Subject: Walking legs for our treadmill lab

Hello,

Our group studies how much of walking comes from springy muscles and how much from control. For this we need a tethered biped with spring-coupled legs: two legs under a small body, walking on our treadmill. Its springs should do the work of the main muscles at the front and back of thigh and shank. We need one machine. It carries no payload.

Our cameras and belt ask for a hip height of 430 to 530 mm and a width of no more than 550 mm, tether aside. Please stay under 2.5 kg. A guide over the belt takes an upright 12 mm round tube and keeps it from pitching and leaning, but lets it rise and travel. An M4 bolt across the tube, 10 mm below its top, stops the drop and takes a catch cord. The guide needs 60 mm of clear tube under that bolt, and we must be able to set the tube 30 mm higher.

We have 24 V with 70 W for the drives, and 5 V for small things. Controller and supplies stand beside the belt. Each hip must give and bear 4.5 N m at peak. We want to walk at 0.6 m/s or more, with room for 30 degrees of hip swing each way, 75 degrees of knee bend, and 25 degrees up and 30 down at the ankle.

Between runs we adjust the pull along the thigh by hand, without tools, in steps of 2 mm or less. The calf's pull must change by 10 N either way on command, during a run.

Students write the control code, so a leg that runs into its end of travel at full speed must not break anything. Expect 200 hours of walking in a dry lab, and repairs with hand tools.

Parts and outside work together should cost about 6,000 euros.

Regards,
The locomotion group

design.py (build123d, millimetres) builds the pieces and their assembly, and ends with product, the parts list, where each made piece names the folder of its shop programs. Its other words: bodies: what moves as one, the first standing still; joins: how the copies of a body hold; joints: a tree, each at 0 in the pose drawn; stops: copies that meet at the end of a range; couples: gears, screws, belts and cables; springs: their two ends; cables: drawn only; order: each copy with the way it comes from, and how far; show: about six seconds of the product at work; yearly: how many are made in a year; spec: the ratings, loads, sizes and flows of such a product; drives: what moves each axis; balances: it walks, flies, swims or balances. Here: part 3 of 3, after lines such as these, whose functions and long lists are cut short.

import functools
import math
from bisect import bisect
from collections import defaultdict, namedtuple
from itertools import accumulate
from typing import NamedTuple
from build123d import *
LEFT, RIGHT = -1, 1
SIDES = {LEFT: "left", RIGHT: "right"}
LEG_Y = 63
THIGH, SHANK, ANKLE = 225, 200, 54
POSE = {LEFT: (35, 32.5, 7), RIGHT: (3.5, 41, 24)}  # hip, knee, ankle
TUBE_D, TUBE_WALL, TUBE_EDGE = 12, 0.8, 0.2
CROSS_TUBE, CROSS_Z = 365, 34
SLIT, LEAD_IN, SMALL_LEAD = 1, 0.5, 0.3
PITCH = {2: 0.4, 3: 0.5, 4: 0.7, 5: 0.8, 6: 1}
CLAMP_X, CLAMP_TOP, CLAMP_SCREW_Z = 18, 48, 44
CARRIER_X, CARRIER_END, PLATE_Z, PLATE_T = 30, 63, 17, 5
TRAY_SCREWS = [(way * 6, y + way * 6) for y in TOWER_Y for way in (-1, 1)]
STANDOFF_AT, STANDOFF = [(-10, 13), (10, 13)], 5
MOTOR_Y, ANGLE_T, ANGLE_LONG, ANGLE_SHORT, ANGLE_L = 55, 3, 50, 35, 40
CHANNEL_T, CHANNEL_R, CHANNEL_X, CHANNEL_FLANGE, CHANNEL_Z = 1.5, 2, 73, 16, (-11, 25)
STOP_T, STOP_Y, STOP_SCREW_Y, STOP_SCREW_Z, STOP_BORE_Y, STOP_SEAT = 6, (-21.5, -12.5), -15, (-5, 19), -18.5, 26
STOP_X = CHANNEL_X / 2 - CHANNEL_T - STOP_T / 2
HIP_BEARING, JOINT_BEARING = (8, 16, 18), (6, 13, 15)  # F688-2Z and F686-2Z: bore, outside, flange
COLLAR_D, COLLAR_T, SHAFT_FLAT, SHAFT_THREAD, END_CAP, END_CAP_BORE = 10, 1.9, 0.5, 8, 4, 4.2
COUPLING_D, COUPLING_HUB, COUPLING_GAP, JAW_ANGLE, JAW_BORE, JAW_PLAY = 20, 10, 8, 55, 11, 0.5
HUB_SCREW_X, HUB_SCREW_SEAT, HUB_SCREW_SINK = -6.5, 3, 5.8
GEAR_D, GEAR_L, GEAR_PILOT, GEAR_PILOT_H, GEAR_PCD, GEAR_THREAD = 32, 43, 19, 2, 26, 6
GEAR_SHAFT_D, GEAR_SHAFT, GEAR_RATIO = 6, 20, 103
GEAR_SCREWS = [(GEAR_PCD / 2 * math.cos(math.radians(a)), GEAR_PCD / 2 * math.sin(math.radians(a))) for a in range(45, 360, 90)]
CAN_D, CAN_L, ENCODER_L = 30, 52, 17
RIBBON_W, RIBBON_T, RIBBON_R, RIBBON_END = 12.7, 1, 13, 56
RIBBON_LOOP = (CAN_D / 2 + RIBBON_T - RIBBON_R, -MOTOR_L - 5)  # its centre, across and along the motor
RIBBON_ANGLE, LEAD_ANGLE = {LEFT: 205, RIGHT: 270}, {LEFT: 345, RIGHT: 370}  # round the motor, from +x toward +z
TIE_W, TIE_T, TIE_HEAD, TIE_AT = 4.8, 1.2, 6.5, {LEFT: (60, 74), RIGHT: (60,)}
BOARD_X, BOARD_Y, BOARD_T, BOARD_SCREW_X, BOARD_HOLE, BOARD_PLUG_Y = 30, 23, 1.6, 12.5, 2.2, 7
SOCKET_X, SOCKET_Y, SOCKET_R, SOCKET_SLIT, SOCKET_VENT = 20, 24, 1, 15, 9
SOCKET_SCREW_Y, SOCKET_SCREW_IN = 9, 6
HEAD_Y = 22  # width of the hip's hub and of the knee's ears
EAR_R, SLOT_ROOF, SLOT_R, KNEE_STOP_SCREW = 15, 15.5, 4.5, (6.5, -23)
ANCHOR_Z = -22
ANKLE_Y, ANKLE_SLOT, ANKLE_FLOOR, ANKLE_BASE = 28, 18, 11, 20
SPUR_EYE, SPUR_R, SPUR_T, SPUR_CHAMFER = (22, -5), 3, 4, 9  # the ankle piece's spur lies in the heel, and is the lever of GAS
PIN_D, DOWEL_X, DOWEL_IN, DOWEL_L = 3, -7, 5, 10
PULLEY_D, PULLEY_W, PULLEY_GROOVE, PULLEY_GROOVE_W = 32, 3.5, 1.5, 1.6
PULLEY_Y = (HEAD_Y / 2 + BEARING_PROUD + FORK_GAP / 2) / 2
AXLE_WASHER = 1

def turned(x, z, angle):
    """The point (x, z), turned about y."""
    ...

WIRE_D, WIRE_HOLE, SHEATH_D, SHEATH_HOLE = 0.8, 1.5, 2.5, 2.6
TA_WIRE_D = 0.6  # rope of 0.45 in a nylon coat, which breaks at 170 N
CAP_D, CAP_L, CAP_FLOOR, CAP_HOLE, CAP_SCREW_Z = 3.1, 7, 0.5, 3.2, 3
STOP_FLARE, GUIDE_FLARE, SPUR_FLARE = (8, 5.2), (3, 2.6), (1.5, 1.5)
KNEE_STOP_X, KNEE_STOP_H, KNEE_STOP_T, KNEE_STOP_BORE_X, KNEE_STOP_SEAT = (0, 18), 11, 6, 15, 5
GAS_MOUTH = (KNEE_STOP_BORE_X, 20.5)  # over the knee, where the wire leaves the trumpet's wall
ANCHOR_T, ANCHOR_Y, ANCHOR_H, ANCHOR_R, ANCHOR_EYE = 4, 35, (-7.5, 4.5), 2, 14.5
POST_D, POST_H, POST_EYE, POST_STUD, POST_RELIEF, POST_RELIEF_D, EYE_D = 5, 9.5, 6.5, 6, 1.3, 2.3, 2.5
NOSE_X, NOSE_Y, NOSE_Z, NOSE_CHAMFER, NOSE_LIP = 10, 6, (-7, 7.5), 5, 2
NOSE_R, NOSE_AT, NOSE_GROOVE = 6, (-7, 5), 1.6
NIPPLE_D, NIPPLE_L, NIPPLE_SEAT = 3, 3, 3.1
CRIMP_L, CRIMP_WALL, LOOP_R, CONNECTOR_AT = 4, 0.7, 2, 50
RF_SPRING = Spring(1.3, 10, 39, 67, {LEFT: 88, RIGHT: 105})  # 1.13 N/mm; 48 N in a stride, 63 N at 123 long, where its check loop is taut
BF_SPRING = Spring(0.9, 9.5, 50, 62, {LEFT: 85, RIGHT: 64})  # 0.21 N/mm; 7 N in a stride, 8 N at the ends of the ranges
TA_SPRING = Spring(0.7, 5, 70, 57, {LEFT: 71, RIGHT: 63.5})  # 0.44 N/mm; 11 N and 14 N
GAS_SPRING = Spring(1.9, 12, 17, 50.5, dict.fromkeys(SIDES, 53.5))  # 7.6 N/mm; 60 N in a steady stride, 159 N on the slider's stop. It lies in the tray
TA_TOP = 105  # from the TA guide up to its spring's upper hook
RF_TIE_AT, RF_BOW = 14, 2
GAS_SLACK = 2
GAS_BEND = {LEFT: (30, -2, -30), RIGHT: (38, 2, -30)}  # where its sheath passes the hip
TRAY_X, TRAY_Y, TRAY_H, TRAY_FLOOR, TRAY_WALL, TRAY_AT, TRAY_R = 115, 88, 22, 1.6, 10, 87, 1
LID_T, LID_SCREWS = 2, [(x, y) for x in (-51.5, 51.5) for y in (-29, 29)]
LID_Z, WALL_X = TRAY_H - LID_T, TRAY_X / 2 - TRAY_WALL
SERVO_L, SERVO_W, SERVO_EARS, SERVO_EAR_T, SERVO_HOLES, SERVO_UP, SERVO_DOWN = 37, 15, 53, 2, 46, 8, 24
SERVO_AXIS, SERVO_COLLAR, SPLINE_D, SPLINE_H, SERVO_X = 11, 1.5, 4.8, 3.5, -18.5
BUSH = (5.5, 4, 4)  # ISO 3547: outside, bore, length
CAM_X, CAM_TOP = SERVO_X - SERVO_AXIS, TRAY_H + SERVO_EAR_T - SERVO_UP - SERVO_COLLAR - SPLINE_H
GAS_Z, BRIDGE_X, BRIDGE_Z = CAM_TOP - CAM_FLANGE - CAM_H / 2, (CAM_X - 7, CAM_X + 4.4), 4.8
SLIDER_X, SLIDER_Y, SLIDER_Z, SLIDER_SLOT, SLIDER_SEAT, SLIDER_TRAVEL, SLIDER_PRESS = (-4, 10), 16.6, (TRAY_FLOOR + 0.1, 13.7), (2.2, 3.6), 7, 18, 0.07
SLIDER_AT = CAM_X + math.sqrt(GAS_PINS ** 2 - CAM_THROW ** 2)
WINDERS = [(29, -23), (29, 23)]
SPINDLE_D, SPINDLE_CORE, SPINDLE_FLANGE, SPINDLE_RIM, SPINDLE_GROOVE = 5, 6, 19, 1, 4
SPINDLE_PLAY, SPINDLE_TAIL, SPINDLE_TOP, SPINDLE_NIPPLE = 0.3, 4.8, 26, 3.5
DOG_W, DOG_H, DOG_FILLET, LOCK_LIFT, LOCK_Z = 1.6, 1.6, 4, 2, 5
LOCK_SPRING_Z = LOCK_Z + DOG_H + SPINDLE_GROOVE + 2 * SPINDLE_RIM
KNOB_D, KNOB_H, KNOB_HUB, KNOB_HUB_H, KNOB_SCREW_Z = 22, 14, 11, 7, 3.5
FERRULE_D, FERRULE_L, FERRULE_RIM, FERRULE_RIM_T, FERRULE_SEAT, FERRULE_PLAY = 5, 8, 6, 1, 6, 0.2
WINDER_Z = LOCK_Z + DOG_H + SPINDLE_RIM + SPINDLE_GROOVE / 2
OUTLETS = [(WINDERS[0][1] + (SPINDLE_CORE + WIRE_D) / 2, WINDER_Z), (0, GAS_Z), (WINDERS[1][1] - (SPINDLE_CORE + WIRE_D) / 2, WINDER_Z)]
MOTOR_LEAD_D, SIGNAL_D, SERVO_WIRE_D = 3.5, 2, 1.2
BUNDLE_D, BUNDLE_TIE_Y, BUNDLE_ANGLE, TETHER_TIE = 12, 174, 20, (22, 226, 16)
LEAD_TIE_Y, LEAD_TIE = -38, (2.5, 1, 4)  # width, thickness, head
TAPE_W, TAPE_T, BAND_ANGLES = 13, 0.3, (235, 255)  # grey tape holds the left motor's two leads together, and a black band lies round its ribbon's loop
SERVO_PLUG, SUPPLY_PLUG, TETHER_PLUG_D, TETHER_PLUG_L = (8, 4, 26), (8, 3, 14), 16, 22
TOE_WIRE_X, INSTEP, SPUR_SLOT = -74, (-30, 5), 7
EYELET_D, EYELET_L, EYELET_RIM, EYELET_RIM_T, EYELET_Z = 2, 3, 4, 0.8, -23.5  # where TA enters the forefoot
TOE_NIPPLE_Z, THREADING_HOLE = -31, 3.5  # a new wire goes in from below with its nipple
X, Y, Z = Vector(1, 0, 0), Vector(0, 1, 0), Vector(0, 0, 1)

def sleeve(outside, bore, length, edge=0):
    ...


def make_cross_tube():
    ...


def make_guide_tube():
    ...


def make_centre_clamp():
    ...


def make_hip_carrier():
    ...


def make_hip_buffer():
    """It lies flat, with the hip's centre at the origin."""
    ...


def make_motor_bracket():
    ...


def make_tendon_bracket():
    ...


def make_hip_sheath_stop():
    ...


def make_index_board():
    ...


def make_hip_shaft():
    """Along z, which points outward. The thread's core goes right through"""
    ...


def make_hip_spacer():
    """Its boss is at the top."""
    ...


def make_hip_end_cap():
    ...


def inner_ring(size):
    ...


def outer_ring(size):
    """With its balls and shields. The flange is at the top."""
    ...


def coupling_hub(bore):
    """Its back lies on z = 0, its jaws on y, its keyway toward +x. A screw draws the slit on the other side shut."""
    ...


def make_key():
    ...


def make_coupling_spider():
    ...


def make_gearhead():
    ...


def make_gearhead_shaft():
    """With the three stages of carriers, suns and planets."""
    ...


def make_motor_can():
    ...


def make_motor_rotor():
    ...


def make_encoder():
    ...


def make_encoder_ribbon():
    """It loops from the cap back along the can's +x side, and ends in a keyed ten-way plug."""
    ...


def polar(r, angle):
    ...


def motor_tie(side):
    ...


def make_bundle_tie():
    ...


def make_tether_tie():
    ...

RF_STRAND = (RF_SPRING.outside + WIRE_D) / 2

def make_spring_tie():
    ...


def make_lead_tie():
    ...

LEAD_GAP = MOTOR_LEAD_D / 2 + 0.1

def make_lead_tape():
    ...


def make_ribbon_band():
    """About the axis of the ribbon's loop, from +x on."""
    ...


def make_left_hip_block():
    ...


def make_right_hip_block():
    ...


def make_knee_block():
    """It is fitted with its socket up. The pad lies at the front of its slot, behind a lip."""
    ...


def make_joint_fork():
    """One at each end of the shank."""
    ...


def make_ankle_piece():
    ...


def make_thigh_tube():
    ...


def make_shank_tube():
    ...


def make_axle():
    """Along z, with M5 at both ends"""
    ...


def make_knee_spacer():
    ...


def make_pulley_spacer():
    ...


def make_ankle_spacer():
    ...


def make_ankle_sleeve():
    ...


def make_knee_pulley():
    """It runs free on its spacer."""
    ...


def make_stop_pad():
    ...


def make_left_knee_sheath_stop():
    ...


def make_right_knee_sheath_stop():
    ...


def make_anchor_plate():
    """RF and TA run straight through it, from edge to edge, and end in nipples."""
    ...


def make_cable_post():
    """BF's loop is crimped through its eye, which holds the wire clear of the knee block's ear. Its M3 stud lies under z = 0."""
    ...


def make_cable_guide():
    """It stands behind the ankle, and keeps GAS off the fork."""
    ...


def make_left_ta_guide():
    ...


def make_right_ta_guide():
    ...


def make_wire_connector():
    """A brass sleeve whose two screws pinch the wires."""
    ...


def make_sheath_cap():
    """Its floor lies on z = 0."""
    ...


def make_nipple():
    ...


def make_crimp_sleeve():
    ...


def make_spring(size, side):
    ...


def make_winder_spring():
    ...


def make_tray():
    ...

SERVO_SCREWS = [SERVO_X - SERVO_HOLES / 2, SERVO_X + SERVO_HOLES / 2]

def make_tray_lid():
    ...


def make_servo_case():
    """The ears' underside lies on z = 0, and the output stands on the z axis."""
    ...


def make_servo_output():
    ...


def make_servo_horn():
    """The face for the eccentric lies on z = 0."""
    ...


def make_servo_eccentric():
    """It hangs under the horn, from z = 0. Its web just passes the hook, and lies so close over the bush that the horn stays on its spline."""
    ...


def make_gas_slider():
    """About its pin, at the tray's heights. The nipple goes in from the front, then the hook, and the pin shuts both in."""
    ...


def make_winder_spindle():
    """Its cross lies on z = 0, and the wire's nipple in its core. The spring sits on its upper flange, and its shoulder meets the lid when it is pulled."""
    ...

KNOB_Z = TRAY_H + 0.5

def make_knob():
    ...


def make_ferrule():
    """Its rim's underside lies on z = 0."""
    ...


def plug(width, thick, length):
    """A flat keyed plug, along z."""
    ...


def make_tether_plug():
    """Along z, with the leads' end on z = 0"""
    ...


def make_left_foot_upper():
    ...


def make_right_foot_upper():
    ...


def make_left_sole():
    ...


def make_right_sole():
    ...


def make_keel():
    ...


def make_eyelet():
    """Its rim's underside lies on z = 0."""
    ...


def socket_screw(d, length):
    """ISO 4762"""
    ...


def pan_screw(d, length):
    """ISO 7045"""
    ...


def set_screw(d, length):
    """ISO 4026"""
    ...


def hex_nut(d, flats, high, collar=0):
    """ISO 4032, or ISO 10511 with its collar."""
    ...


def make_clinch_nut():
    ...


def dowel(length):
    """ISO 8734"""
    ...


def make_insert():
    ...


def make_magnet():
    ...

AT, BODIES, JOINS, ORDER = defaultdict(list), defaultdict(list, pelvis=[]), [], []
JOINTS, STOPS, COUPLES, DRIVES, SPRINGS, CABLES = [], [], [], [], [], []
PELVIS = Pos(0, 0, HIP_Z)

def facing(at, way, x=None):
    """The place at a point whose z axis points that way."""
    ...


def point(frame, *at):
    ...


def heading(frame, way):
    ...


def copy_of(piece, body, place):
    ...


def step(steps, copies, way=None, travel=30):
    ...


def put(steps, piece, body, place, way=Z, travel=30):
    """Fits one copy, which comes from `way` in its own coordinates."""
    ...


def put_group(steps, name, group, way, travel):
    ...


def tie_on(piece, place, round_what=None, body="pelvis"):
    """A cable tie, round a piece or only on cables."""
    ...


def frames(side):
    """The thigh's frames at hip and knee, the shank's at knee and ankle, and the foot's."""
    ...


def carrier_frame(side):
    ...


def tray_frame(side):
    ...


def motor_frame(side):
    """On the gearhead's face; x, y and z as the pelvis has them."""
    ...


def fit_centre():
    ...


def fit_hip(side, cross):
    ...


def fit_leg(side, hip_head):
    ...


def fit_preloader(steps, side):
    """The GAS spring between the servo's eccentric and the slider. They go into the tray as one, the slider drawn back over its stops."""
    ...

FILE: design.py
def fit_tray(side):
    name, frame, steps = SIDES[side], tray_frame(side), []
    tray = put(steps, "Tray", "pelvis", frame)
    JOINS.extend([put(steps, "Insert M3", "pelvis", frame * Pos(x, y, LID_Z)), tray, "press"] for x, y in LID_SCREWS)  # knurled and melted in
    ferrules = [put(steps, "Ferrule", "pelvis", frame * facing((TRAY_X / 2, y, z), X)) for y, z in OUTLETS]
    JOINS.extend([ferrule, tray, "glue"] for ferrule in ferrules)
    JOINS.append([put(steps, "Bush", "pelvis", frame * Pos(CAM_X, 0, BRIDGE_Z - BUSH[2])), tray, "press"])
    put_group(ORDER, f"{name} tray", steps, Z, 40)
    for x, y in TRAY_SCREWS:
        put(ORDER, "Pan screw M3x6", "pelvis", carrier_frame(side) * Pos(x, y, CLAMP_TOP + TRAY_FLOOR))

    # The wires are fast to winders and slider, and threaded through the rear wall, before the lid goes on.
    winders, spindles = [(f"{name} {tendon} winder", frame * Pos(x, y, 0)) for tendon, (x, y) in zip(("BF", "RF"), WINDERS)], []
    for body, place in winders:
        steps = []
        spindles.append(put(steps, "Winder spindle", body, place * Pos(0, 0, LOCK_Z)))
        put(steps, "Nipple", body, place * facing((SPINDLE_CORE / 2 - SPINDLE_NIPPLE, 0, WINDER_Z), X), Z, 15)
        put_group(ORDER, body, steps, Z, 30)
        SPRINGS.append({"copy": put(ORDER, "Winder spring", "pelvis", place * Pos(0, 0, LOCK_SPRING_Z)),
                        "from": [body, point(place, 0, 0, LOCK_SPRING_Z)], "to": ["pelvis", point(place, 0, 0, LID_Z)]})
    horn, slider = fit_preloader(ORDER, side)
    STOPS.extend({"joint": f"{name} slider", "at": at, "between": [slider, tray]} for at in (0, SLIDER_TRAVEL))

    steps, top = [], frame * Pos(0, 0, TRAY_H)
    lid = put(steps, "Tray lid", "pelvis", frame * Pos(0, 0, LID_Z))
    JOINS.extend([put(steps, "Insert M3", "pelvis", top * Pos(x, 0, 0)), lid, "press"] for x in SERVO_SCREWS)  # knurled and melted in
    put_group(ORDER, f"{name} lid", steps, Z, 40)
    for x, y in LID_SCREWS:
        put(ORDER, "Pan screw M3x8", "pelvis", top * Pos(x, y, 0))
    place = top * facing((CAM_X, 0, SERVO_EAR_T), -Z, X)
    servo = [copy_of("Servo case", "pelvis", place), copy_of("Servo output", f"{name} eccentric", place)]
    step(ORDER, servo, Z)
    JOINS.append([horn, servo[1], "press"])
    for x in SERVO_SCREWS:
        put(ORDER, "Pan screw M3x6", "pelvis", top * Pos(x, 0, SERVO_EAR_T))
    DRIVES.append({"joint": f"{name} servo", "by": servo, "rated": 0.18, "peak": 0.54, "speed": 300})
    for (body, place), spindle in zip(winders, spindles):
        put(ORDER, "Knob", body, place * Pos(0, 0, KNOB_Z))
        put(ORDER, "Set screw M3x4", body, place * facing((SPINDLE_D / 2 - SHAFT_FLAT + 4, 0, KNOB_Z + KNOB_SCREW_Z), X), Z, 12)
        JOINTS.append({"name": body, "type": "turn-slide", "on": "pelvis", "moves": body, "at": place.position, "axis": Z,
                       "range": {"slide": [0, LOCK_LIFT], "turn": [-360, 360]}, "after": {f"{body}.slide": LOCK_LIFT}, "holds_by": [spindle, tray]})
        STOPS.extend({"joint": f"{body}.slide", "at": at, "between": [spindle, stop]} for at, stop in ((0, tray), (LOCK_LIFT, lid)))
    return ferrules


def cable(d, finish, *stations):
    """Each station is (body, point) or (body, point, direction); without a direction it runs from the station before to the one after."""
    through = []
    for k, (body, at, *way) in enumerate(stations):
        chord = stations[min(k + 1, len(stations) - 1)][1] - stations[max(k - 1, 0)][1]
        through.append([body, at, (way[0] if way else chord).normalized()])
    CABLES.append({"d": d, "finish": finish, "through": through})


def on(body, frame):
    """Gives stations in a frame of that body."""
    return lambda x, y, z, *way: (body, point(frame, x, y, z), *[heading(frame, w) for w in way])


def backward(stations):
    return [(body, at, -way) for body, at, way in reversed(stations)]


def eye(body, centre, way, r, path):
    """The end of a wire that runs along `way`: through a crimp sleeve, round a point and back into the sleeve."""
    top, w = CRIMP_L + 1 + r, WIRE_D / 2
    place = facing(centre - way * top, way, way.cross(Y.cross(way)).normalized())
    ORDER.append({"put": [copy_of("Crimp sleeve", body, place)], "path": path})
    at = on(body, place)
    return [at(w, 0, 0, Z), at(w, 0, CRIMP_L, Z), at(r, 0, top, Z), at(0, 0, top + r, -X), at(-r, 0, top, -Z), at(-w, 0, CRIMP_L, -Z), at(-w, 0, 0, -Z)]


def through_eye(hole, way, width, path):
    """The end of a wire, crimped into a loop through a hole in a piece so wide."""
    r = (width + WIRE_D) / 2
    return eye(hole[0], hole[1] - way * r, way, r, path)


def leave(throat, toward):
    """Where a wire that has come through a trumpet's throat runs straight again."""
    body, at, down = throat
    return body, at + (down + toward[2]) * STOP_FLARE[1] / 2, toward[2]


def hang(piece, length, body, start, end, gap, path):
    """Hooks a spring into the straight wire between two anchors, its far hook `gap` short of the second. Gives the wire's two eyes."""
    way = (end[1] - start[1]).normalized()
    far = end[1] - way * gap
    near = far - way * length
    far_eye = backward(eye(body, far + way * (LOOP_R - 1), -way, LOOP_R, path))
    name = copy_of(piece, body, facing(near, way, Y.cross(way)))
    ORDER.append({"put": [name], "path": path})
    # "from" and "to" are where the tendon leaves one link and reaches the next, not the spring's hooks: wire fills the rest of their distance, and the spring
    # stretches only by the change in it, or goes slack. Spring and eyes travel along with their wires, and are counted to the link beside them
    SPRINGS.append({"copy": name, "from": list(start[:2]), "to": list(end[:2])})
    return eye(body, near - way * (LOOP_R - 1), way, LOOP_R, path[-1:]), far_eye

def check_loop(spring, length, body, path):
    """A loop of wire through both eyes of RF keeps its spring from being overdrawn: once taut, it takes the further pull past coils and hooks.

    A tie gathers its slack and its tail."""
    place, w, bow, tie = AT[spring][-1] * Rot(0, 0, 90), WIRE_D / 2, RF_STRAND + RF_BOW, length - RF_TIE_AT
    at, crimp = on(body, place), tie - 3 * CRIMP_L

    def over_hook(z, way):
        """Through the eye in the far (1) or the near (-1) hook, outside the hook's crown."""
        beside_coils = lambda s: at(s * RF_STRAND, 0, z - way * (RF_SPRING.outside - 2 * RF_SPRING.wire), s * Z)
        beside_hook = lambda s: at(s * LOOP_R, s * RF_STRAND / 2, z - way * w)
        return beside_coils(way), beside_hook(way), at(0, 0, z + way * (RF_SPRING.wire / 2 + w), -way * Y), beside_hook(-way), beside_coils(-way)

    ORDER.append({"put": [copy_of("Crimp sleeve", body, place * Pos(bow, 0, crimp))], "path": path})
    cable(WIRE_D, "stainless steel", at(bow + w, 0, crimp, Z), at(bow + w, 0, crimp + CRIMP_L, Z), at(RF_STRAND, -w, tie, Z), *over_hook(length, 1),
          at(-RF_STRAND, 0, tie, -Z), at(-bow, 0, length / 2, -Z), at(-RF_STRAND, 0, RF_TIE_AT, -Z), *over_hook(0, -1), at(RF_STRAND, 0, RF_TIE_AT, Z),
          at(bow - w, 0, crimp, Z), at(bow - w, 0, crimp + CRIMP_L, Z), at(RF_STRAND, w, tie, Z))
    tie_on("Spring tie", place * Pos(0, 0, tie), body=body)


def fit_tendons(side, ferrules):
    name, (thigh_top, thigh_end, knee, shank_end, ankle) = SIDES[side], frames(side)
    thigh, shank = f"{name} thigh", f"{name} shank"
    tray, hip, pelvis = on("pelvis", tray_frame(side)), on("pelvis", PELVIS * Pos(0, side * LEG_Y, 0)), on("pelvis", PELVIS)
    upper, lower, foot = on(thigh, thigh_end), on(shank, knee), on(f"{name} foot", ankle)
    above_ankle = on(shank, shank_end)
    wire, sheath = functools.partial(cable, WIRE_D, "stainless steel"), functools.partial(cable, SHEATH_D, "white plastic")
    seat_x, stop_y, groove = TRAY_X / 2 + FERRULE_RIM_T - FERRULE_SEAT, side * STOP_BORE_Y, PULLEY_D / 2 - PULLEY_GROOVE + WIRE_D / 2 + 0.1
    for outlet, ferrule in zip(OUTLETS, ferrules):
        JOINS.append([put(ORDER, "Sheath cap", "pelvis", tray_frame(side) * facing((seat_x, *outlet), X), Z, 15), ferrule, "glue"])

    def loop_over(y, z, reach, high, middle, down_x):
        """A sheath from the tray's rear wall, up and over to the gap between the trays."""
        start, low = side * TRAY_AT + y, CLAMP_TOP + z
        bow = lambda x, inward, up: pelvis(x, start + (side * middle - start) * inward, low + (high - low) * up)
        return [tray(seat_x + CAP_FLOOR, y, z, X), tray(TRAY_X / 2 + 3, y, z, X), bow(0.5 * reach + 34, 0.1, 0.22), bow(reach, 0.55, 0.68), bow(0.72 * reach, 0.95, 1),
                bow(0.3 * reach + 0.6 * down_x, 1, 0.72), pelvis(down_x, side * (middle / 4 + 27), 58)]

    def from_winder(winder, outlet, x, *bow):
        """Wire and sheath from a winder to a stop at the hip; gives the wire's way through that stop."""
        wire(tray(winder[0], *outlet, X), tray(seat_x, *outlet, X))
        sheath(*loop_over(*outlet, *bow), hip(x, stop_y, CHANNEL_Z[1] + 2, -Z), hip(x, stop_y, CHANNEL_Z[1] - STOP_SEAT, -Z))
        return [hip(x, stop_y, z, -Z) for z in (CHANNEL_Z[1] - STOP_SEAT, CHANNEL_Z[0] + STOP_FLARE[1])]

    def through_plate(y, way):
        """A wire that runs down (1) or up (-1) through the anchor plate, and ends in a nipple beyond it."""
        x, (near, far) = -(SOCKET_X + ANCHOR_T) / 2, (ANCHOR_Z + z for z in ANCHOR_H[::-way])
        put(ORDER, "Nipple", shank, knee * facing((x, y, far), -way * Z, X), -X, 15)
        return [lower(x, y, z, -way * Z) for z in (near, far - way * NIPPLE_L)]

    # RF: down the thigh's front, through a spring and over the inner knee pulley to the anchor plate
    stop, pulley = from_winder(WINDERS[1], OUTLETS[2], -STOP_X, 92, 126, 28, -20), (-groove, -side * PULLEY_Y, 0, -Z)
    spring, ahead = (f"{name.title()} RF spring", RF_SPRING.fitted[side], thigh), [heading(thigh_top, -40 * X)]
    near, far = hang(*spring, hip(-STOP_X, stop_y, CHANNEL_Z[0] + STOP_FLARE[1] / 2), lower(*pulley), 50, ahead)
    check_loop(*spring, ahead)
    wire(*stop, leave(stop[-1], near[0]), *near)
    wire(*far, upper(*pulley), lower(*pulley), *through_plate(-side * ANCHOR_EYE, 1))

    # BF: down the thigh's back and through a spring to the eye of the post on the shank
    stop, post = from_winder(WINDERS[0], OUTLETS[0], STOP_X, 108, 114, 16, 24), lower(SOCKET_X / 2 + POST_EYE, -side * SOCKET_SCREW_Y, ANCHOR_Z)
    near, far = hang(f"{name.title()} BF spring", BF_SPRING.fitted[side], thigh, hip(STOP_X, stop_y, CHANNEL_Z[0] + STOP_FLARE[1] / 2), post, 68, [heading(thigh_top, 40 * X)])
    wire(*stop, leave(stop[-1], near[0]), *near)
    wire(*far, *through_eye(post, far[-1][2], POST_D, [heading(knee, 30 * X)]))

    # GAS: from the slider in the tray, down the thigh, past the outer pulley and the guide behind the ankle to the spur in the heel
    wire(on(f"{name} slider", tray_frame(side))(SLIDER_AT + SLIDER_SEAT - NIPPLE_L, *OUTLETS[1], X), tray(seat_x, *OUTLETS[1], X))
    stop = functools.partial(upper, KNEE_STOP_BORE_X, side * (SOCKET_Y + KNEE_STOP_T) / 2)
    low, high = (way * KNEE_STOP_H / 2 - KNEE_STOP_SCREW[1] for way in (-1, 1))
    sheath(*loop_over(*OUTLETS[1], 99, 106, 35, 44), hip(43, -side * 14, 15), hip(*GAS_BEND[side]), upper(21, side * 11, 110),
           stop(high + 5, -Z), stop(high - KNEE_STOP_SEAT + CAP_FLOOR, -Z))
    seat = thigh_end * Pos(KNEE_STOP_BORE_X, side * (SOCKET_Y + KNEE_STOP_T) / 2, -KNEE_STOP_SCREW[1])
    put(ORDER, "Sheath cap", thigh, seat * Pos(0, 0, KNEE_STOP_H / 2 - KNEE_STOP_SEAT), Z, 15)
    put(ORDER, "Set screw M3x4", thigh, seat * facing((0, -side * (CAP_D / 2 + 4), CAP_SCREW_Z), -side * Y), Z, 10)
    start, throat, heel = stop(GAS_MOUTH[1]), stop(low + STOP_FLARE[1], -Z), foot(SPUR_EYE[0], 0, SPUR_EYE[1])
    way = (heel[1] - start[1]).normalized()
    connector = start[1] + way * CONNECTOR_AT
    put(ORDER, "Wire connector", shank, facing(connector, way, heading(knee, side * Y).cross(way).normalized() * -side), X)
    wire(stop(high - KNEE_STOP_SEAT, -Z), throat, leave(throat, (*heel, way)), (shank, connector - way * 6, way), (shank, connector + way * 6, way),
         *through_eye(heel, way, SPUR_T, [heading(ankle, 30 * X)]))

    # TA: from the anchor plate through a spring, round the guide at the ankle and straight to the eyelet in the forefoot, to a nipple that is drawn up through the sole
    centre, r = (NOSE_AT[0] - SOCKET_X / 2, NOSE_AT[1] - ANCHOR_Z), NOSE_R + TA_WIRE_D / 2
    toe = Vector(turned(TOE_WIRE_X + 2, EYELET_Z + 2, POSE[side][2])) - centre
    wrap = math.degrees(math.atan2(-toe.X, -toe.Y) + math.asin(r / toe.length))

    def round_nose(angle):
        (x, z), (dx, dz) = turned(r, 0, angle), turned(0, -1, angle)
        return above_ankle(centre[0] + x, 0, centre[1] + z, (dx, 0, dz))

    anchor, end = backward(through_plate(side * ANCHOR_EYE, -1)), above_ankle(centre[0] + r, 0, NOSE_Z[1] - ANCHOR_Z, -Z)
    near, far = hang(f"{name.title()} TA spring", TA_SPRING.fitted[side], shank, anchor[-1], end, TA_TOP - TA_SPRING.fitted[side], [heading(knee, -40 * X)])
    SPRINGS[-1]["to"] = list(foot(INSTEP[0], 0, INSTEP[1]))  # the instep moves away from the anchor by as much as the rope is drawn round the guide
    put(ORDER, "Nipple", f"{name} foot", ankle * facing((TOE_WIRE_X, 0, TOE_NIPPLE_Z), -Z))
    cable(TA_WIRE_D, "stainless steel", *anchor, *near)
    cable(TA_WIRE_D, "stainless steel", *far, end, *(round_nose(wrap * k / 2) for k in range(3)), (*foot(TOE_WIRE_X + 2, 0, EYELET_Z + 2), round_nose(wrap)[2]),
          foot(TOE_WIRE_X, 0, EYELET_Z - 1, -Z), foot(TOE_WIRE_X, 0, TOE_NIPPLE_Z - NIPPLE_L, -Z))


def fit_wiring(cross):
    pelvis = on("pelvis", PELVIS)
    run = lambda points, dx=0, dy=0, dz=0: [pelvis(x + dx, y + dy, z + dz) for x, y, z in points]

    def on_motor(side, r, angle, along, *way):
        x, z = polar(r, angle)
        return pelvis(x, side * (LEG_Y + MOTOR_Y + along), z, *way)

    # Six leads pass through the tie on the cross tube and end in the tether's plug.
    tie_x, tie_z = polar((TUBE_D + BUNDLE_D) / 2, BUNDLE_ANGLE)
    socket = PELVIS * facing((25, 272, -20), (0, 0.8, -0.6), X)
    put(ORDER, "Tether plug", "pelvis", socket)
    strap = PELVIS * facing(TETHER_TIE, (0, 0.87, -0.5), X)
    tie_on("Tether tie", strap)

    def tether(u, v):
        return [pelvis(tie_x + u, BUNDLE_TIE_Y + y, CROSS_Z + tie_z + v, Y) for y in (-6, 4)] + [on("pelvis", place)(u, -v, 0, Z) for place in (strap, socket)]

    def taped(at, way):
        """A wrap of tape round the left motor's two leads; gives the points at its ends."""
        place = PELVIS * facing(at, way, Z.cross(Vector(way)).cross(Vector(way)))
        tie_on("Lead tape", place)
        return lambda up: [on("pelvis", place)(-up, 0, z, Z) for z in (-TAPE_W / 2, TAPE_W / 2)]

    tapes = taped((25, -133, -7), (0.4, 1, -0.15)), taped((39, 0, -17), (0, 1, 0.35))
    across = lambda up: [*tapes[0](up), *run([(49, -82, -18), (52, -42, -24)], dz=up), *tapes[1](up), *run([(53, 41, 3), (50, 80, 20), (28, 133, 33)], dz=up)]
    power_r, plug_r, gap = (CAN_D + MOTOR_LEAD_D) / 2 + 0.1, CAN_D / 2 + 3, LEAD_GAP
    power = {side: [on_motor(side, power_r, LEAD_ANGLE[side], along, -side * Y) for along in (GEAR_L + CAN_L, GEAR_L + 10)] for side in SIDES}
    encoder = {side: on_motor(side, plug_r, RIBBON_ANGLE[side], RIBBON_END - 11, -side * Y) for side in SIDES}
    index = {side: pelvis(BOARD_X / 2, side * LEG_Y - BOARD_PLUG_Y, PLATE_Z - BOARD_T - 1.5, X) for side in SIDES}
    tied = [pelvis((TUBE_D + SIGNAL_D) / 2 + 0.1, LEAD_TIE_Y + y, CROSS_Z, Y) for y in (-2, 2)]
    cable(MOTOR_LEAD_D, "black rubber", *power[LEFT], *run([(19.5, -154, -4.5)]), *across(gap), *tether(gap, gap))
    cable(MOTOR_LEAD_D, "black rubber", encoder[LEFT], *run([(-11, -152, -16), (9, -150, -17)]), *across(-gap), *tether(gap, -gap))
    cable(MOTOR_LEAD_D, "black rubber", *power[RIGHT], *run([(20, 146, 4), (23, 130, 16), (17, 144, 31)]), *tether(-gap, -gap))
    cable(MOTOR_LEAD_D, "black rubber", encoder[RIGHT], *run([(9, 146, -19), (26, 130, -4), (25, 124, 24), (14, 142, 41)]), *tether(-gap, gap))
    cable(SIGNAL_D, "black rubber", index[LEFT], *run([(23, -65, 20), (19, -54, 31)]), *tied, *run([(20, -23, 30), (45, 0, 23), (50, 45, 19), (42, 88, 28), (22, 135, 42)]), *tether(0, 4.7))
    cable(SIGNAL_D, "black rubber", index[RIGHT], *run([(29, 63, 16), (38, 90, 24), (33, 135, 37)]), *tether(4.7, 0))

    # Each servo's own lead ends in a plug, and an extension goes on to the tether.
    servo_leads = {LEFT: ([(28, -82, 100), (65, -67, 117), (82, -35, 99)], (97, 14, 86), [(90, 80, 77), (88, 150, 74), (85, 205, 102)], (80, 262, 138)),
                   RIGHT: ([(16, 98, 97), (36, 135, 88), (40, 180, 62)], (40, 226, 42), [(45, 272, 47), (50, 293, 70)], (50, 300, 100))}
    for side, (lead, middle, extension, end) in servo_leads.items():
        plugs = [PELVIS * facing(middle, Y, Z), PELVIS * facing(end, Vector(end) - Vector(extension[-1]), X)]
        for piece, place in zip(("Servo plug", "Servo supply plug"), plugs):
            put(ORDER, piece, "pelvis", place, Y)
        first, second = (on("pelvis", place) for place in plugs)
        colours = ("#f2f2f2", "#c81e28", "#202020"), ("#f07a1e", "#e04a1e", "#7a3a1e") if side == LEFT else ("#f2f2f2", "#202020", "#202020")
        for k, own, longer in zip((-1, 0, 1), *colours):
            shift, pin, half = k * SERVO_WIRE_D, k * 2.54, SERVO_PLUG[2] / 2
            start = on("pelvis", tray_frame(side))(SERVO_X + SERVO_L / 2, 0, TRAY_H + SERVO_DOWN - 2 + shift, X)
            cable(SERVO_WIRE_D, f"{own} plastic", start, *run(lead, dz=shift), first(pin, 0, -half, Z))
            cable(SERVO_WIRE_D, f"{longer} plastic", first(pin, 0, half, Z), *run(extension, dx=shift, dz=shift / 2), second(pin, 0, -SUPPLY_PLUG[2] / 2, Z))

    for side, name in SIDES.items():
        for along in TIE_AT[side]:
            tie_on(f"{name.title()} motor tie", motor_frame(side) * facing((0, side * along, 0), -Y, X), f"Motor can-{1 if side == LEFT else 2}")
    loop_axis = AT["Encoder ribbon"][0] * facing((RIBBON_LOOP[0], 0, RIBBON_LOOP[1]), -Y, X)
    tie_on("Ribbon band", loop_axis * Rot(0, 0, BAND_ANGLES[0]), "Encoder ribbon-1")
    for piece, y in (("Bundle tie", BUNDLE_TIE_Y), ("Lead tie", LEAD_TIE_Y)):
        tie_on(piece, PELVIS * facing((0, y, CROSS_Z), -Y, X), cross)


CROSS = fit_centre()
HIP_BLOCKS = {side: fit_hip(side, CROSS) for side in SIDES}
for side in SIDES:
    fit_leg(side, HIP_BLOCKS[side])
FERRULES = {side: fit_tray(side) for side in SIDES}
for side in SIDES:
    fit_tendons(side, FERRULES[side])
fit_wiring(CROSS)


def copies(name, piece):
    return [place * piece for place in AT[name]]


if __name__ == "__main__":
    assembly = Compound(children=[
        *copies("Cross tube", make_cross_tube()),  # Cross tube
        *copies("Guide tube", make_guide_tube()),  # Guide tube
        *copies("Centre clamp", make_centre_clamp()),  # Centre clamp
        *copies("Hip carrier", make_hip_carrier()),  # Hip carrier
        *copies("Motor bracket", make_motor_bracket()),  # Motor bracket
        *copies("Tendon bracket", make_tendon_bracket()),  # Tendon bracket
        *copies("Hip sheath stop", make_hip_sheath_stop()),  # Hip sheath stop
        *copies("Index board", make_index_board()),  # Index board
        *copies("Hip shaft", make_hip_shaft()),  # Hip shaft
        *copies("Hip spacer", make_hip_spacer()),  # Hip spacer
        *copies("Hip end cap", make_hip_end_cap()),  # Hip end cap
        *copies("Left hip block", make_left_hip_block()),  # Left hip block
        *copies("Right hip block", make_right_hip_block()),  # Right hip block
        *copies("Hip buffer", make_hip_buffer()),  # Hip buffer
        *copies("Thigh tube", make_thigh_tube()),  # Thigh tube
        *copies("Knee block", make_knee_block()),  # Knee block
        *copies("Joint fork", make_joint_fork()),  # Joint fork
        *copies("Shank tube", make_shank_tube()),  # Shank tube
        *copies("Left ankle piece", make_ankle_piece()),  # Left ankle piece
        *copies("Right ankle piece", make_ankle_piece()),  # Right ankle piece
        *copies("Axle", make_axle()),  # Axle
        *copies("Knee spacer", make_knee_spacer()),  # Knee spacer
        *copies("Pulley spacer", make_pulley_spacer()),  # Pulley spacer
        *copies("Ankle spacer", make_ankle_spacer()),  # Ankle spacer
        *copies("Ankle sleeve", make_ankle_sleeve()),  # Ankle sleeve
        *copies("Knee pulley", make_knee_pulley()),  # Knee pulley
        *copies("Stop pad", make_stop_pad()),  # Stop pad
        *copies("Left knee sheath stop", make_left_knee_sheath_stop()),  # Left knee sheath stop
        *copies("Right knee sheath stop", make_right_knee_sheath_stop()),  # Right knee sheath stop
        *copies("Anchor plate", make_anchor_plate()),  # Anchor plate
        *copies("Cable post", make_cable_post()),  # Cable post
        *copies("Cable guide", make_cable_guide()),  # Cable guide
        *copies("Left TA guide", make_left_ta_guide()),  # Left TA guide
        *copies("Right TA guide", make_right_ta_guide()),  # Right TA guide
        *copies("Left RF spring", make_spring(RF_SPRING, LEFT)),  # Left RF spring
        *copies("Right RF spring", make_spring(RF_SPRING, RIGHT)),  # Right RF spring
        *copies("Left BF spring", make_spring(BF_SPRING, LEFT)),  # Left BF spring
        *copies("Right BF spring", make_spring(BF_SPRING, RIGHT)),  # Right BF spring
        *copies("Left TA spring", make_spring(TA_SPRING, LEFT)),  # Left TA spring
        *copies("Right TA spring", make_spring(TA_SPRING, RIGHT)),  # Right TA spring
        *copies("GAS spring", make_spring(GAS_SPRING, LEFT)),  # GAS spring
        *copies("Tray", make_tray()),  # Tray
        *copies("Tray lid", make_tray_lid()),  # Tray lid
        *copies("Servo eccentric", make_servo_eccentric()),  # Servo eccentric
        *copies("GAS slider", make_gas_slider()),  # GAS slider
        *copies("Winder spindle", make_winder_spindle()),  # Winder spindle
        *copies("Winder spring", make_winder_spring()),  # Winder spring
        *copies("Ferrule", make_ferrule()),  # Ferrule
        *copies("Left foot upper", make_left_foot_upper()),  # Left foot upper
        *copies("Right foot upper", make_right_foot_upper()),  # Right foot upper
        *copies("Left sole", make_left_sole()),  # Left sole
        *copies("Right sole", make_right_sole()),  # Right sole
        *copies("Keel", make_keel()),  # Keel
        *copies("Gearhead", make_gearhead()),  # Gearhead
        *copies("Gearhead shaft", make_gearhead_shaft()),  # Gearhead shaft
        *copies("Motor can", make_motor_can()),  # Motor can
        *copies("Motor rotor", make_motor_rotor()),  # Motor rotor
        *copies("Encoder", make_encoder()),  # Encoder
        *copies("Encoder ribbon", make_encoder_ribbon()),  # Encoder ribbon
        *copies("Coupling hip hub", coupling_hub(HIP_BEARING[0])),  # Coupling hip hub
        *copies("Coupling spider", make_coupling_spider()),  # Coupling spider
        *copies("Coupling motor hub", coupling_hub(GEAR_SHAFT_D)),  # Coupling motor hub
        *copies("Key", make_key()),  # Key
        *copies("Bush", sleeve(*BUSH, 0.2)),  # Bush
        *copies("Hip bearing inner ring", inner_ring(HIP_BEARING)),  # Hip bearing inner ring
        *copies("Hip bearing outer ring", outer_ring(HIP_BEARING)),  # Hip bearing outer ring
        *copies("Joint bearing inner ring", inner_ring(JOINT_BEARING)),  # Joint bearing inner ring
        *copies("Joint bearing outer ring", outer_ring(JOINT_BEARING)),  # Joint bearing outer ring
        *copies("Servo case", make_servo_case()),  # Servo case
        *copies("Servo output", make_servo_output()),  # Servo output
        *copies("Servo horn", make_servo_horn()),  # Servo horn
        *copies("Knob", make_knob()),  # Knob
        *copies("Axle washer", sleeve(10, 5.3, AXLE_WASHER)),  # Axle washer
        *copies("Axle nut", hex_nut(5, 8, 4.7, 1.5)),  # Axle nut
        *copies("Servo plug", plug(*SERVO_PLUG)),  # Servo plug
        *copies("Servo supply plug", plug(*SUPPLY_PLUG)),  # Servo supply plug
        *copies("Tether plug", make_tether_plug()),  # Tether plug
        *copies("Wire connector", make_wire_connector()),  # Wire connector
        *copies("Sheath cap", make_sheath_cap()),  # Sheath cap
        *copies("Eyelet", make_eyelet()),  # Eyelet
        *copies("Nipple", make_nipple()),  # Nipple
        *copies("Crimp sleeve", make_crimp_sleeve()),  # Crimp sleeve
        *copies("Left motor tie", motor_tie(LEFT)),  # Left motor tie
        *copies("Right motor tie", motor_tie(RIGHT)),  # Right motor tie
        *copies("Bundle tie", make_bundle_tie()),  # Bundle tie
        *copies("Tether tie", make_tether_tie()),  # Tether tie
        *copies("Spring tie", make_spring_tie()),  # Spring tie
        *copies("Lead tie", make_lead_tie()),  # Lead tie
        *copies("Lead tape", make_lead_tape()),  # Lead tape
        *copies("Ribbon band", make_ribbon_band()),  # Ribbon band
        *copies("Index magnet", make_magnet()),  # Index magnet
        *copies("Standoff", sleeve(6, 3.2, STANDOFF)),  # Standoff
        *copies("Insert M3", make_insert()),  # Insert M3
        *copies("Clinch nut M3", make_clinch_nut()),  # Clinch nut M3
        *copies("Pin 3x8", dowel(PLATE_T + ANGLE_T)),  # Pin 3x8
        *copies("Pin 3x10", dowel(DOWEL_L)),  # Pin 3x10
        *copies("Pin 3x22", dowel(HEAD_Y)),  # Pin 3x22
        *copies("Pin 3x28", dowel(ANKLE_Y)),  # Pin 3x28
        *copies("Hub screw", socket_screw(3, 8)),  # Hub screw
        *copies("Screw M3x8", socket_screw(3, 8)),  # Screw M3x8
        *copies("Screw M3x10", socket_screw(3, 10)),  # Screw M3x10
        *copies("Screw M3x12", socket_screw(3, 12)),  # Screw M3x12
        *copies("Screw M3x16", socket_screw(3, 16)),  # Screw M3x16
        *copies("Screw M3x25", socket_screw(3, 25)),  # Screw M3x25
        *copies("Screw M4x10", socket_screw(4, 10)),  # Screw M4x10
        *copies("Screw M6x20", socket_screw(6, 20)),  # Screw M6x20
        *copies("Pan screw M2x4", pan_screw(2, 4)),  # Pan screw M2x4
        *copies("Pan screw M2x6", pan_screw(2, 6)),  # Pan screw M2x6
        *copies("Pan screw M3x6", pan_screw(3, 6)),  # Pan screw M3x6
        *copies("Pan screw M3x8", pan_screw(3, 8)),  # Pan screw M3x8
        *copies("Pan screw M3x10", pan_screw(3, 10)),  # Pan screw M3x10
        *copies("Set screw M3x4", set_screw(3, 4)),  # Set screw M3x4
        *copies("Lock nut M3", hex_nut(3, 5.5, 2.4, 1.6)),  # Lock nut M3
        *copies("Washer M6", sleeve(12, 6.4, 1.6)),  # Washer M6
    ])


# ================================================================ the product
def made(name, material, finish, folder=None, **more):
    return {name: {"folder": folder or name.lower().replace(" ", "_"), "material": material, "finish": finish, **more}}


def bought(name, what, material, finish, grams, **more):
    return {name: {"bought": what, "material": material, "finish": finish, "grams": grams, **more}}


def thread(d, start, end, male=False):
    return {"male": male, "d": d, "pitch": PITCH[d], "from": start, "to": end}


ALUMINIUM, EXTRUDED, SHEET, STRONG = "aluminium 6061-T6", "aluminium 6063-T6", "aluminium 5052-H32", "aluminium 7075-T6"
STAINLESS, ACETAL, RUBBER = "stainless steel 303", "acetal (POM)", "rubber"
RED, BLUE, TAN, BROWN = "#c8322d anodised", "#1f7fc8 anodised", "#d8a46e plastic", "#6a2c26 plastic"
GEARMOTOR = "brushed DC motor 24 V 30 W with planetary gearbox 32 mm 103:1, shaft with keyway, and encoder 500 lines"
COUPLING = "for a jaw coupling 20 x 28, 6 N m, 12 N m peak"
FOOT_PAIR = "pair of child's cushion-heel prosthetic feet, size 14, M6 bolt"
SERVO = "hobby servo midi 37 x 15, metal gears, 5 V, 0.54 N m"
CABLE_TIE = "nylon cable tie, 4.8 wide, cut to length"
HIP_BALLS, JOINT_BALLS = "flanged ball bearing F688-2Z 8x16x5", "flanged ball bearing F686-2Z 6x13x5"
HUB_THREAD = [thread(3, [HUB_SCREW_X, -SLIT / 2, COUPLING_HUB / 2], [HUB_SCREW_X, -7, COUPLING_HUB / 2])]
# Screws that have no lock nut are bought with a nylon locking patch (DIN 267-28), which their names leave out
STANDARD = {**{f"Screw M{size}": f"ISO4762 M{size}" for size in ("3x8", "3x10", "3x12", "3x16", "3x25", "4x10", "6x20")},
            **{f"Pan screw M{size}": f"ISO7045 M{size}" for size in ("2x4", "2x6", "3x6", "3x8", "3x10")},
            "Set screw M3x4": "ISO4026 M3x4", "Lock nut M3": "ISO10511 M3", "Clinch nut M3": "CLINCH M3",
            "Washer M6": "ISO7089 M6", "Insert M3": "INSERT M3x5", "Index magnet": "MAGNET 3x2"}

STRIDE = [POSE[LEFT], (29.5, 31.5, 3), (24, 42.5, 17.5), (13.5, 43, 28), POSE[RIGHT], (-12, 35, 22), (4, 74, 14), (32, 64, 16)]


def gas_run(hip, knee, ankle):
    """The length of GAS from its stop at the knee to the heel."""
    x, z = turned(*SPUR_EYE, ankle)
    return math.dist((x, z - SHANK), turned(*GAS_MOUTH, knee))


def gait(phase):
    move = {}
    for side, name in SIDES.items():
        pose = STRIDE[(phase + (side == RIGHT) * len(STRIDE) // 2) % len(STRIDE)]
        move.update({f"{name} {joint}": angle - now for joint, angle, now in zip(("hip", "knee", "ankle"), pose, POSE[side])})
        move[f"{name} slider"] = round(max(gas_run(*pose) - gas_run(*POSE[LEFT]) - GAS_SLACK, 0), 1)
    return move


SHOW = [*({"move": {f"{name} servo": angle for name in SIDES.values()}, "seconds": 0.4} for angle in (-60, 45, 0)),
        *({"move": gait(phase + 1), "seconds": 0.2, "steady": True} for phase in range(3 * len(STRIDE)))]

product = {
    "name": "Tethered biped with spring-coupled legs",
    "yearly": 1,
    "pieces": {
        **made("Cross tube", ALUMINIUM, "aluminium"),
        **made("Guide tube", STRONG, "aluminium"),
        **made("Thigh tube", ALUMINIUM, "aluminium"),
        **made("Shank tube", ALUMINIUM, "aluminium"),
        **made("Centre clamp", ALUMINIUM, RED),
        **made("Hip carrier", ALUMINIUM, RED),
        **made("Left hip block", ALUMINIUM, RED),
        **made("Right hip block", ALUMINIUM, RED),
        **made("Knee block", ALUMINIUM, RED),
        **made("Joint fork", ALUMINIUM, RED),
        **made("Left ankle piece", ALUMINIUM, RED, "ankle_piece"),
        **made("Right ankle piece", ALUMINIUM, "#a9adb0 anodised", "ankle_piece"),
        **made("Motor bracket", EXTRUDED, "aluminium"),
        **made("Tendon bracket", SHEET, "aluminium"),
        **made("Anchor plate", ALUMINIUM, "aluminium"),
        **made("Hip sheath stop", ALUMINIUM, "aluminium"),
        **made("Index board", "FR4", "green"),
        **made("Hip shaft", STAINLESS, "stainless steel"),
        **made("Axle", STRONG, "aluminium"),
        **made("Winder spindle", STRONG, "aluminium"),
        **made("Hip spacer", ALUMINIUM, "aluminium"),
        **made("Hip end cap", ALUMINIUM, "aluminium"),
        **made("Knee spacer", ALUMINIUM, "aluminium"),
        **made("Pulley spacer", ALUMINIUM, "aluminium"),
        **made("Ankle spacer", ALUMINIUM, "aluminium"),
        **made("Ankle sleeve", ALUMINIUM, "aluminium"),
        **made("Ferrule", ALUMINIUM, "aluminium"),
        **made("Cable post", ALUMINIUM, "aluminium"),
        **made("Knee pulley", ACETAL, "#85898c plastic"),
        **made("Left knee sheath stop", ALUMINIUM, "#c4c6c4 anodised"),
        **made("Right knee sheath stop", ALUMINIUM, "#c4c6c4 anodised"),
        **made("Cable guide", ACETAL, "#b9bcc2 plastic"),
        **made("Left TA guide", ACETAL, "#b9bcc2 plastic"),
        **made("Right TA guide", ACETAL, "#b9bcc2 plastic"),
        **made("Servo eccentric", STRONG, "aluminium"),
        **made("GAS slider", ACETAL, "#b9bcc2 plastic"),
        **made("Stop pad", RUBBER, "black rubber"),  # polyurethane rubber of 90 Shore A
        **made("Hip buffer", RUBBER, "#b92f2b rubber"),  # polyurethane rubber of 85 Shore A
        **made("Left RF spring", "spring steel", "blackened steel"),
        **made("Right RF spring", "spring steel", "blackened steel"),
        **made("Left BF spring", "spring steel", "blackened steel"),
        **made("Right BF spring", "spring steel", "blackened steel"),
        **made("Left TA spring", "spring steel", "blackened steel"),
        **made("Right TA spring", "spring steel", "blackened steel"),
        **made("GAS spring", "spring steel", "blackened steel"),
        **made("Winder spring", "spring steel", "blackened steel"),
        **made("Tray", "ABS", "white plastic"),
        **made("Tray lid", "ABS", "white plastic"),
        **bought("Left foot upper", FOOT_PAIR, "polyurethane foam with a skin", TAN, 39),
        **bought("Right foot upper", FOOT_PAIR, "polyurethane foam with a skin", TAN, 39),
        **bought("Left sole", FOOT_PAIR, "polyurethane foam with a skin", BROWN, 23),
        **bought("Right sole", FOOT_PAIR, "polyurethane foam with a skin", BROWN, 23),
        **bought("Keel", FOOT_PAIR, "maple", "maple", 14),
        **bought("Gearhead", GEARMOTOR, "steel", "#26272a paint", 120, threads=[thread(3, [x, y, 0], [x, y, -GEAR_THREAD]) for x, y in GEAR_SCREWS]),
        **bought("Gearhead shaft", GEARMOTOR, "steel", "steel", 70),
        **bought("Motor can", GEARMOTOR, "steel", "zinc steel", 125),
        **bought("Motor rotor", GEARMOTOR, "copper", "copper", 40),
        **bought("Encoder", GEARMOTOR, "PA6", "#2c2c2e plastic", 10),
        **bought("Encoder ribbon", GEARMOTOR, "copper wire in PVC", "white plastic", 4),
        **bought("Coupling hip hub", f"clamp hub, bore 8 with keyway, {COUPLING}", STRONG, "aluminium", 8, threads=HUB_THREAD),
        **bought("Coupling spider", f"spider of 64 Shore D {COUPLING}", "polyurethane", "#d5d5d0 plastic", 1.2),
        **bought("Coupling motor hub", f"clamp hub, bore 6 with keyway, {COUPLING}", STRONG, "aluminium", 8.6, threads=HUB_THREAD),
        "Hub screw": {"bought": "ISO4762 M3x8", "material": "alloy steel 42CrMo4", "finish": "blackened steel"},  # class 12.9
        **bought("Key", "square-ended parallel key DIN6885 B 2 x 2 x 10, steel C45", "steel C45", "steel", 0.31),

        **bought("Bush", "wrapped plain bush 4 x 5.5 x 4, PTFE-lined", "steel", "steel", 0.3),
        **bought("Hip bearing inner ring", HIP_BALLS, "bearing steel", "steel", 1.2),
        **bought("Hip bearing outer ring", HIP_BALLS, "bearing steel", "steel", 3.2),
        **bought("Joint bearing inner ring", JOINT_BALLS, "bearing steel", "steel", 0.9),
        **bought("Joint bearing outer ring", JOINT_BALLS, "bearing steel", "steel", 2.1),
        **bought("Servo case", SERVO, "PA6", "black plastic", 27),
        **bought("Servo output", SERVO, "brass", "brass", 1),
        **bought("Servo horn", "one-armed horn for a 25-tooth spline", "aluminium", "aluminium", 0.5),
        **bought("Knob", "lobed knob 22, bore 5, with a thread for a set screw", "PA6", "black plastic", 4,
                 threads=[thread(3, [KNOB_HUB / 2, 0, KNOB_SCREW_Z], [SPINDLE_D / 2, 0, KNOB_SCREW_Z])]),
        "Axle nut": {"bought": "ISO7040 M5", "material": "aluminium", "finish": BLUE},
        "Axle washer": {"bought": "ISO7089 M5", "material": "aluminium", "finish": BLUE},
        **bought("Servo plug", "servo plug and socket, 3 contacts, keyed, 3 A", "PA6", "black plastic", 1),
        **bought("Servo supply plug", "supply plug 5 V with pulse, 3 contacts, keyed, 3 A", "PA6", "black plastic", 0.5),
        **bought("Tether plug", "round plug, 19 contacts, keyed, 5 A, with a cable clamp", "PA6", "black plastic", 12),
        **bought("Wire connector", "screw connector for 1 mm wire rope", "brass", "brass", 1.5),
        **bought("Sheath cap", "crimp end cap 3.1 x 7 for a Bowden sheath of 2.5", "brass", "nickel", 0.17),
        **bought("Eyelet", "eyelet 2 x 3 with a rolled rim of 4", "brass", "nickel", 0.08),
        **bought("Nipple", "crimp nipple 3 x 3 for wire rope of 0.6 to 0.8 mm", "brass", "brass", 0.2),
        **bought("Crimp sleeve", "oval crimp sleeve for wire rope of 0.6 to 0.8 mm", "aluminium", "aluminium", 0.1),
        **bought("Left motor tie", CABLE_TIE, "PA6", "white plastic", 1),
        **bought("Right motor tie", CABLE_TIE, "PA6", "white plastic", 1),
        **bought("Bundle tie", CABLE_TIE, "PA6", "white plastic", 1),
        **bought("Tether tie", CABLE_TIE, "PA6", "white plastic", 0.6),
        **bought("Spring tie", "nylon cable tie, 2.5 wide, cut to length", "PA6", "white plastic", 0.3),
        **bought("Lead tie", "nylon cable tie, 2.5 wide, cut to length", "PA6", "black plastic", 0.3),
        **bought("Lead tape", "PVC insulating tape, cut to length and wound on", "PVC", "#6a6c70 plastic", 0.1),
        **bought("Ribbon band", "PVC insulating tape, cut narrow and wound on", "PVC", "black plastic", 0.05),
        **{f"Pin {PIN_D}x{length}": {"bought": f"hardened dowel pin {PIN_D} m6 x {length}, steel, ISO 8734", "material": "hardened steel", "finish": "steel"}
           for length in (PLATE_T + ANGLE_T, DOWEL_L, HEAD_Y, ANKLE_Y)},
        **bought("Standoff", "aluminium round spacer M3 x 5, plain, outside 6", "aluminium", "aluminium", 0.3),
        **{name: {"bought": size, "finish": {"INSERT": "brass", "MAGNET": "nickel"}.get(size.split()[0], "stainless steel")} for name, size in STANDARD.items()},
    },
    "bodies": BODIES,
    "joins": JOINS,
    "joints": JOINTS,
    "stops": STOPS,
    "couples": COUPLES,
    "drives": DRIVES,
    "springs": SPRINGS,
    # Supplies, fuses, drivers, controller and stop button stand beside the treadmill, and no mains reaches the robot. Its plugs meet the tether at the post.
    # 24 V, 1.4 A a hip: supply > stop button > 2.5 A fuse > four-quadrant driver, limited to 1.75 A > tether plug > 3.5 mm lead, 2 x 0.5 mm2 > motor.
    # 5 V, 50 mA each: controller > 0.5 A fuse > tether plug > 3.5 mm lead to each encoder (A, B), 2 mm lead to each index board.
    # 5 V, 1 A a servo: supply of their own > stop button's second contact > 2 A fuse, and a pulse from the controller > extension > servo plug > three-wire lead.
    # The stop button cuts both drivers, both servos and the treadmill. There are no brakes: the guide's catch cord holds the tube's bolt when the legs give way.
    # The wire ropes of 0.6 and 0.8 mm and the white PTFE-lined sheaths of 2.5 mm are the tendons, and carry no current.
    "cables": CABLES,
    "order": ORDER,
    "show": SHOW,
    "balances": True,  # it walks; a guide that holds the upright tube keeps it from pitching and leaning, and lets it rise and travel
    "spec": {"grams": 2080, "volts": 24, "watts": 70,
             "loads": [{"joint": f"{name} hip", "newton_metres": 4.5} for name in SIDES.values()]},
}
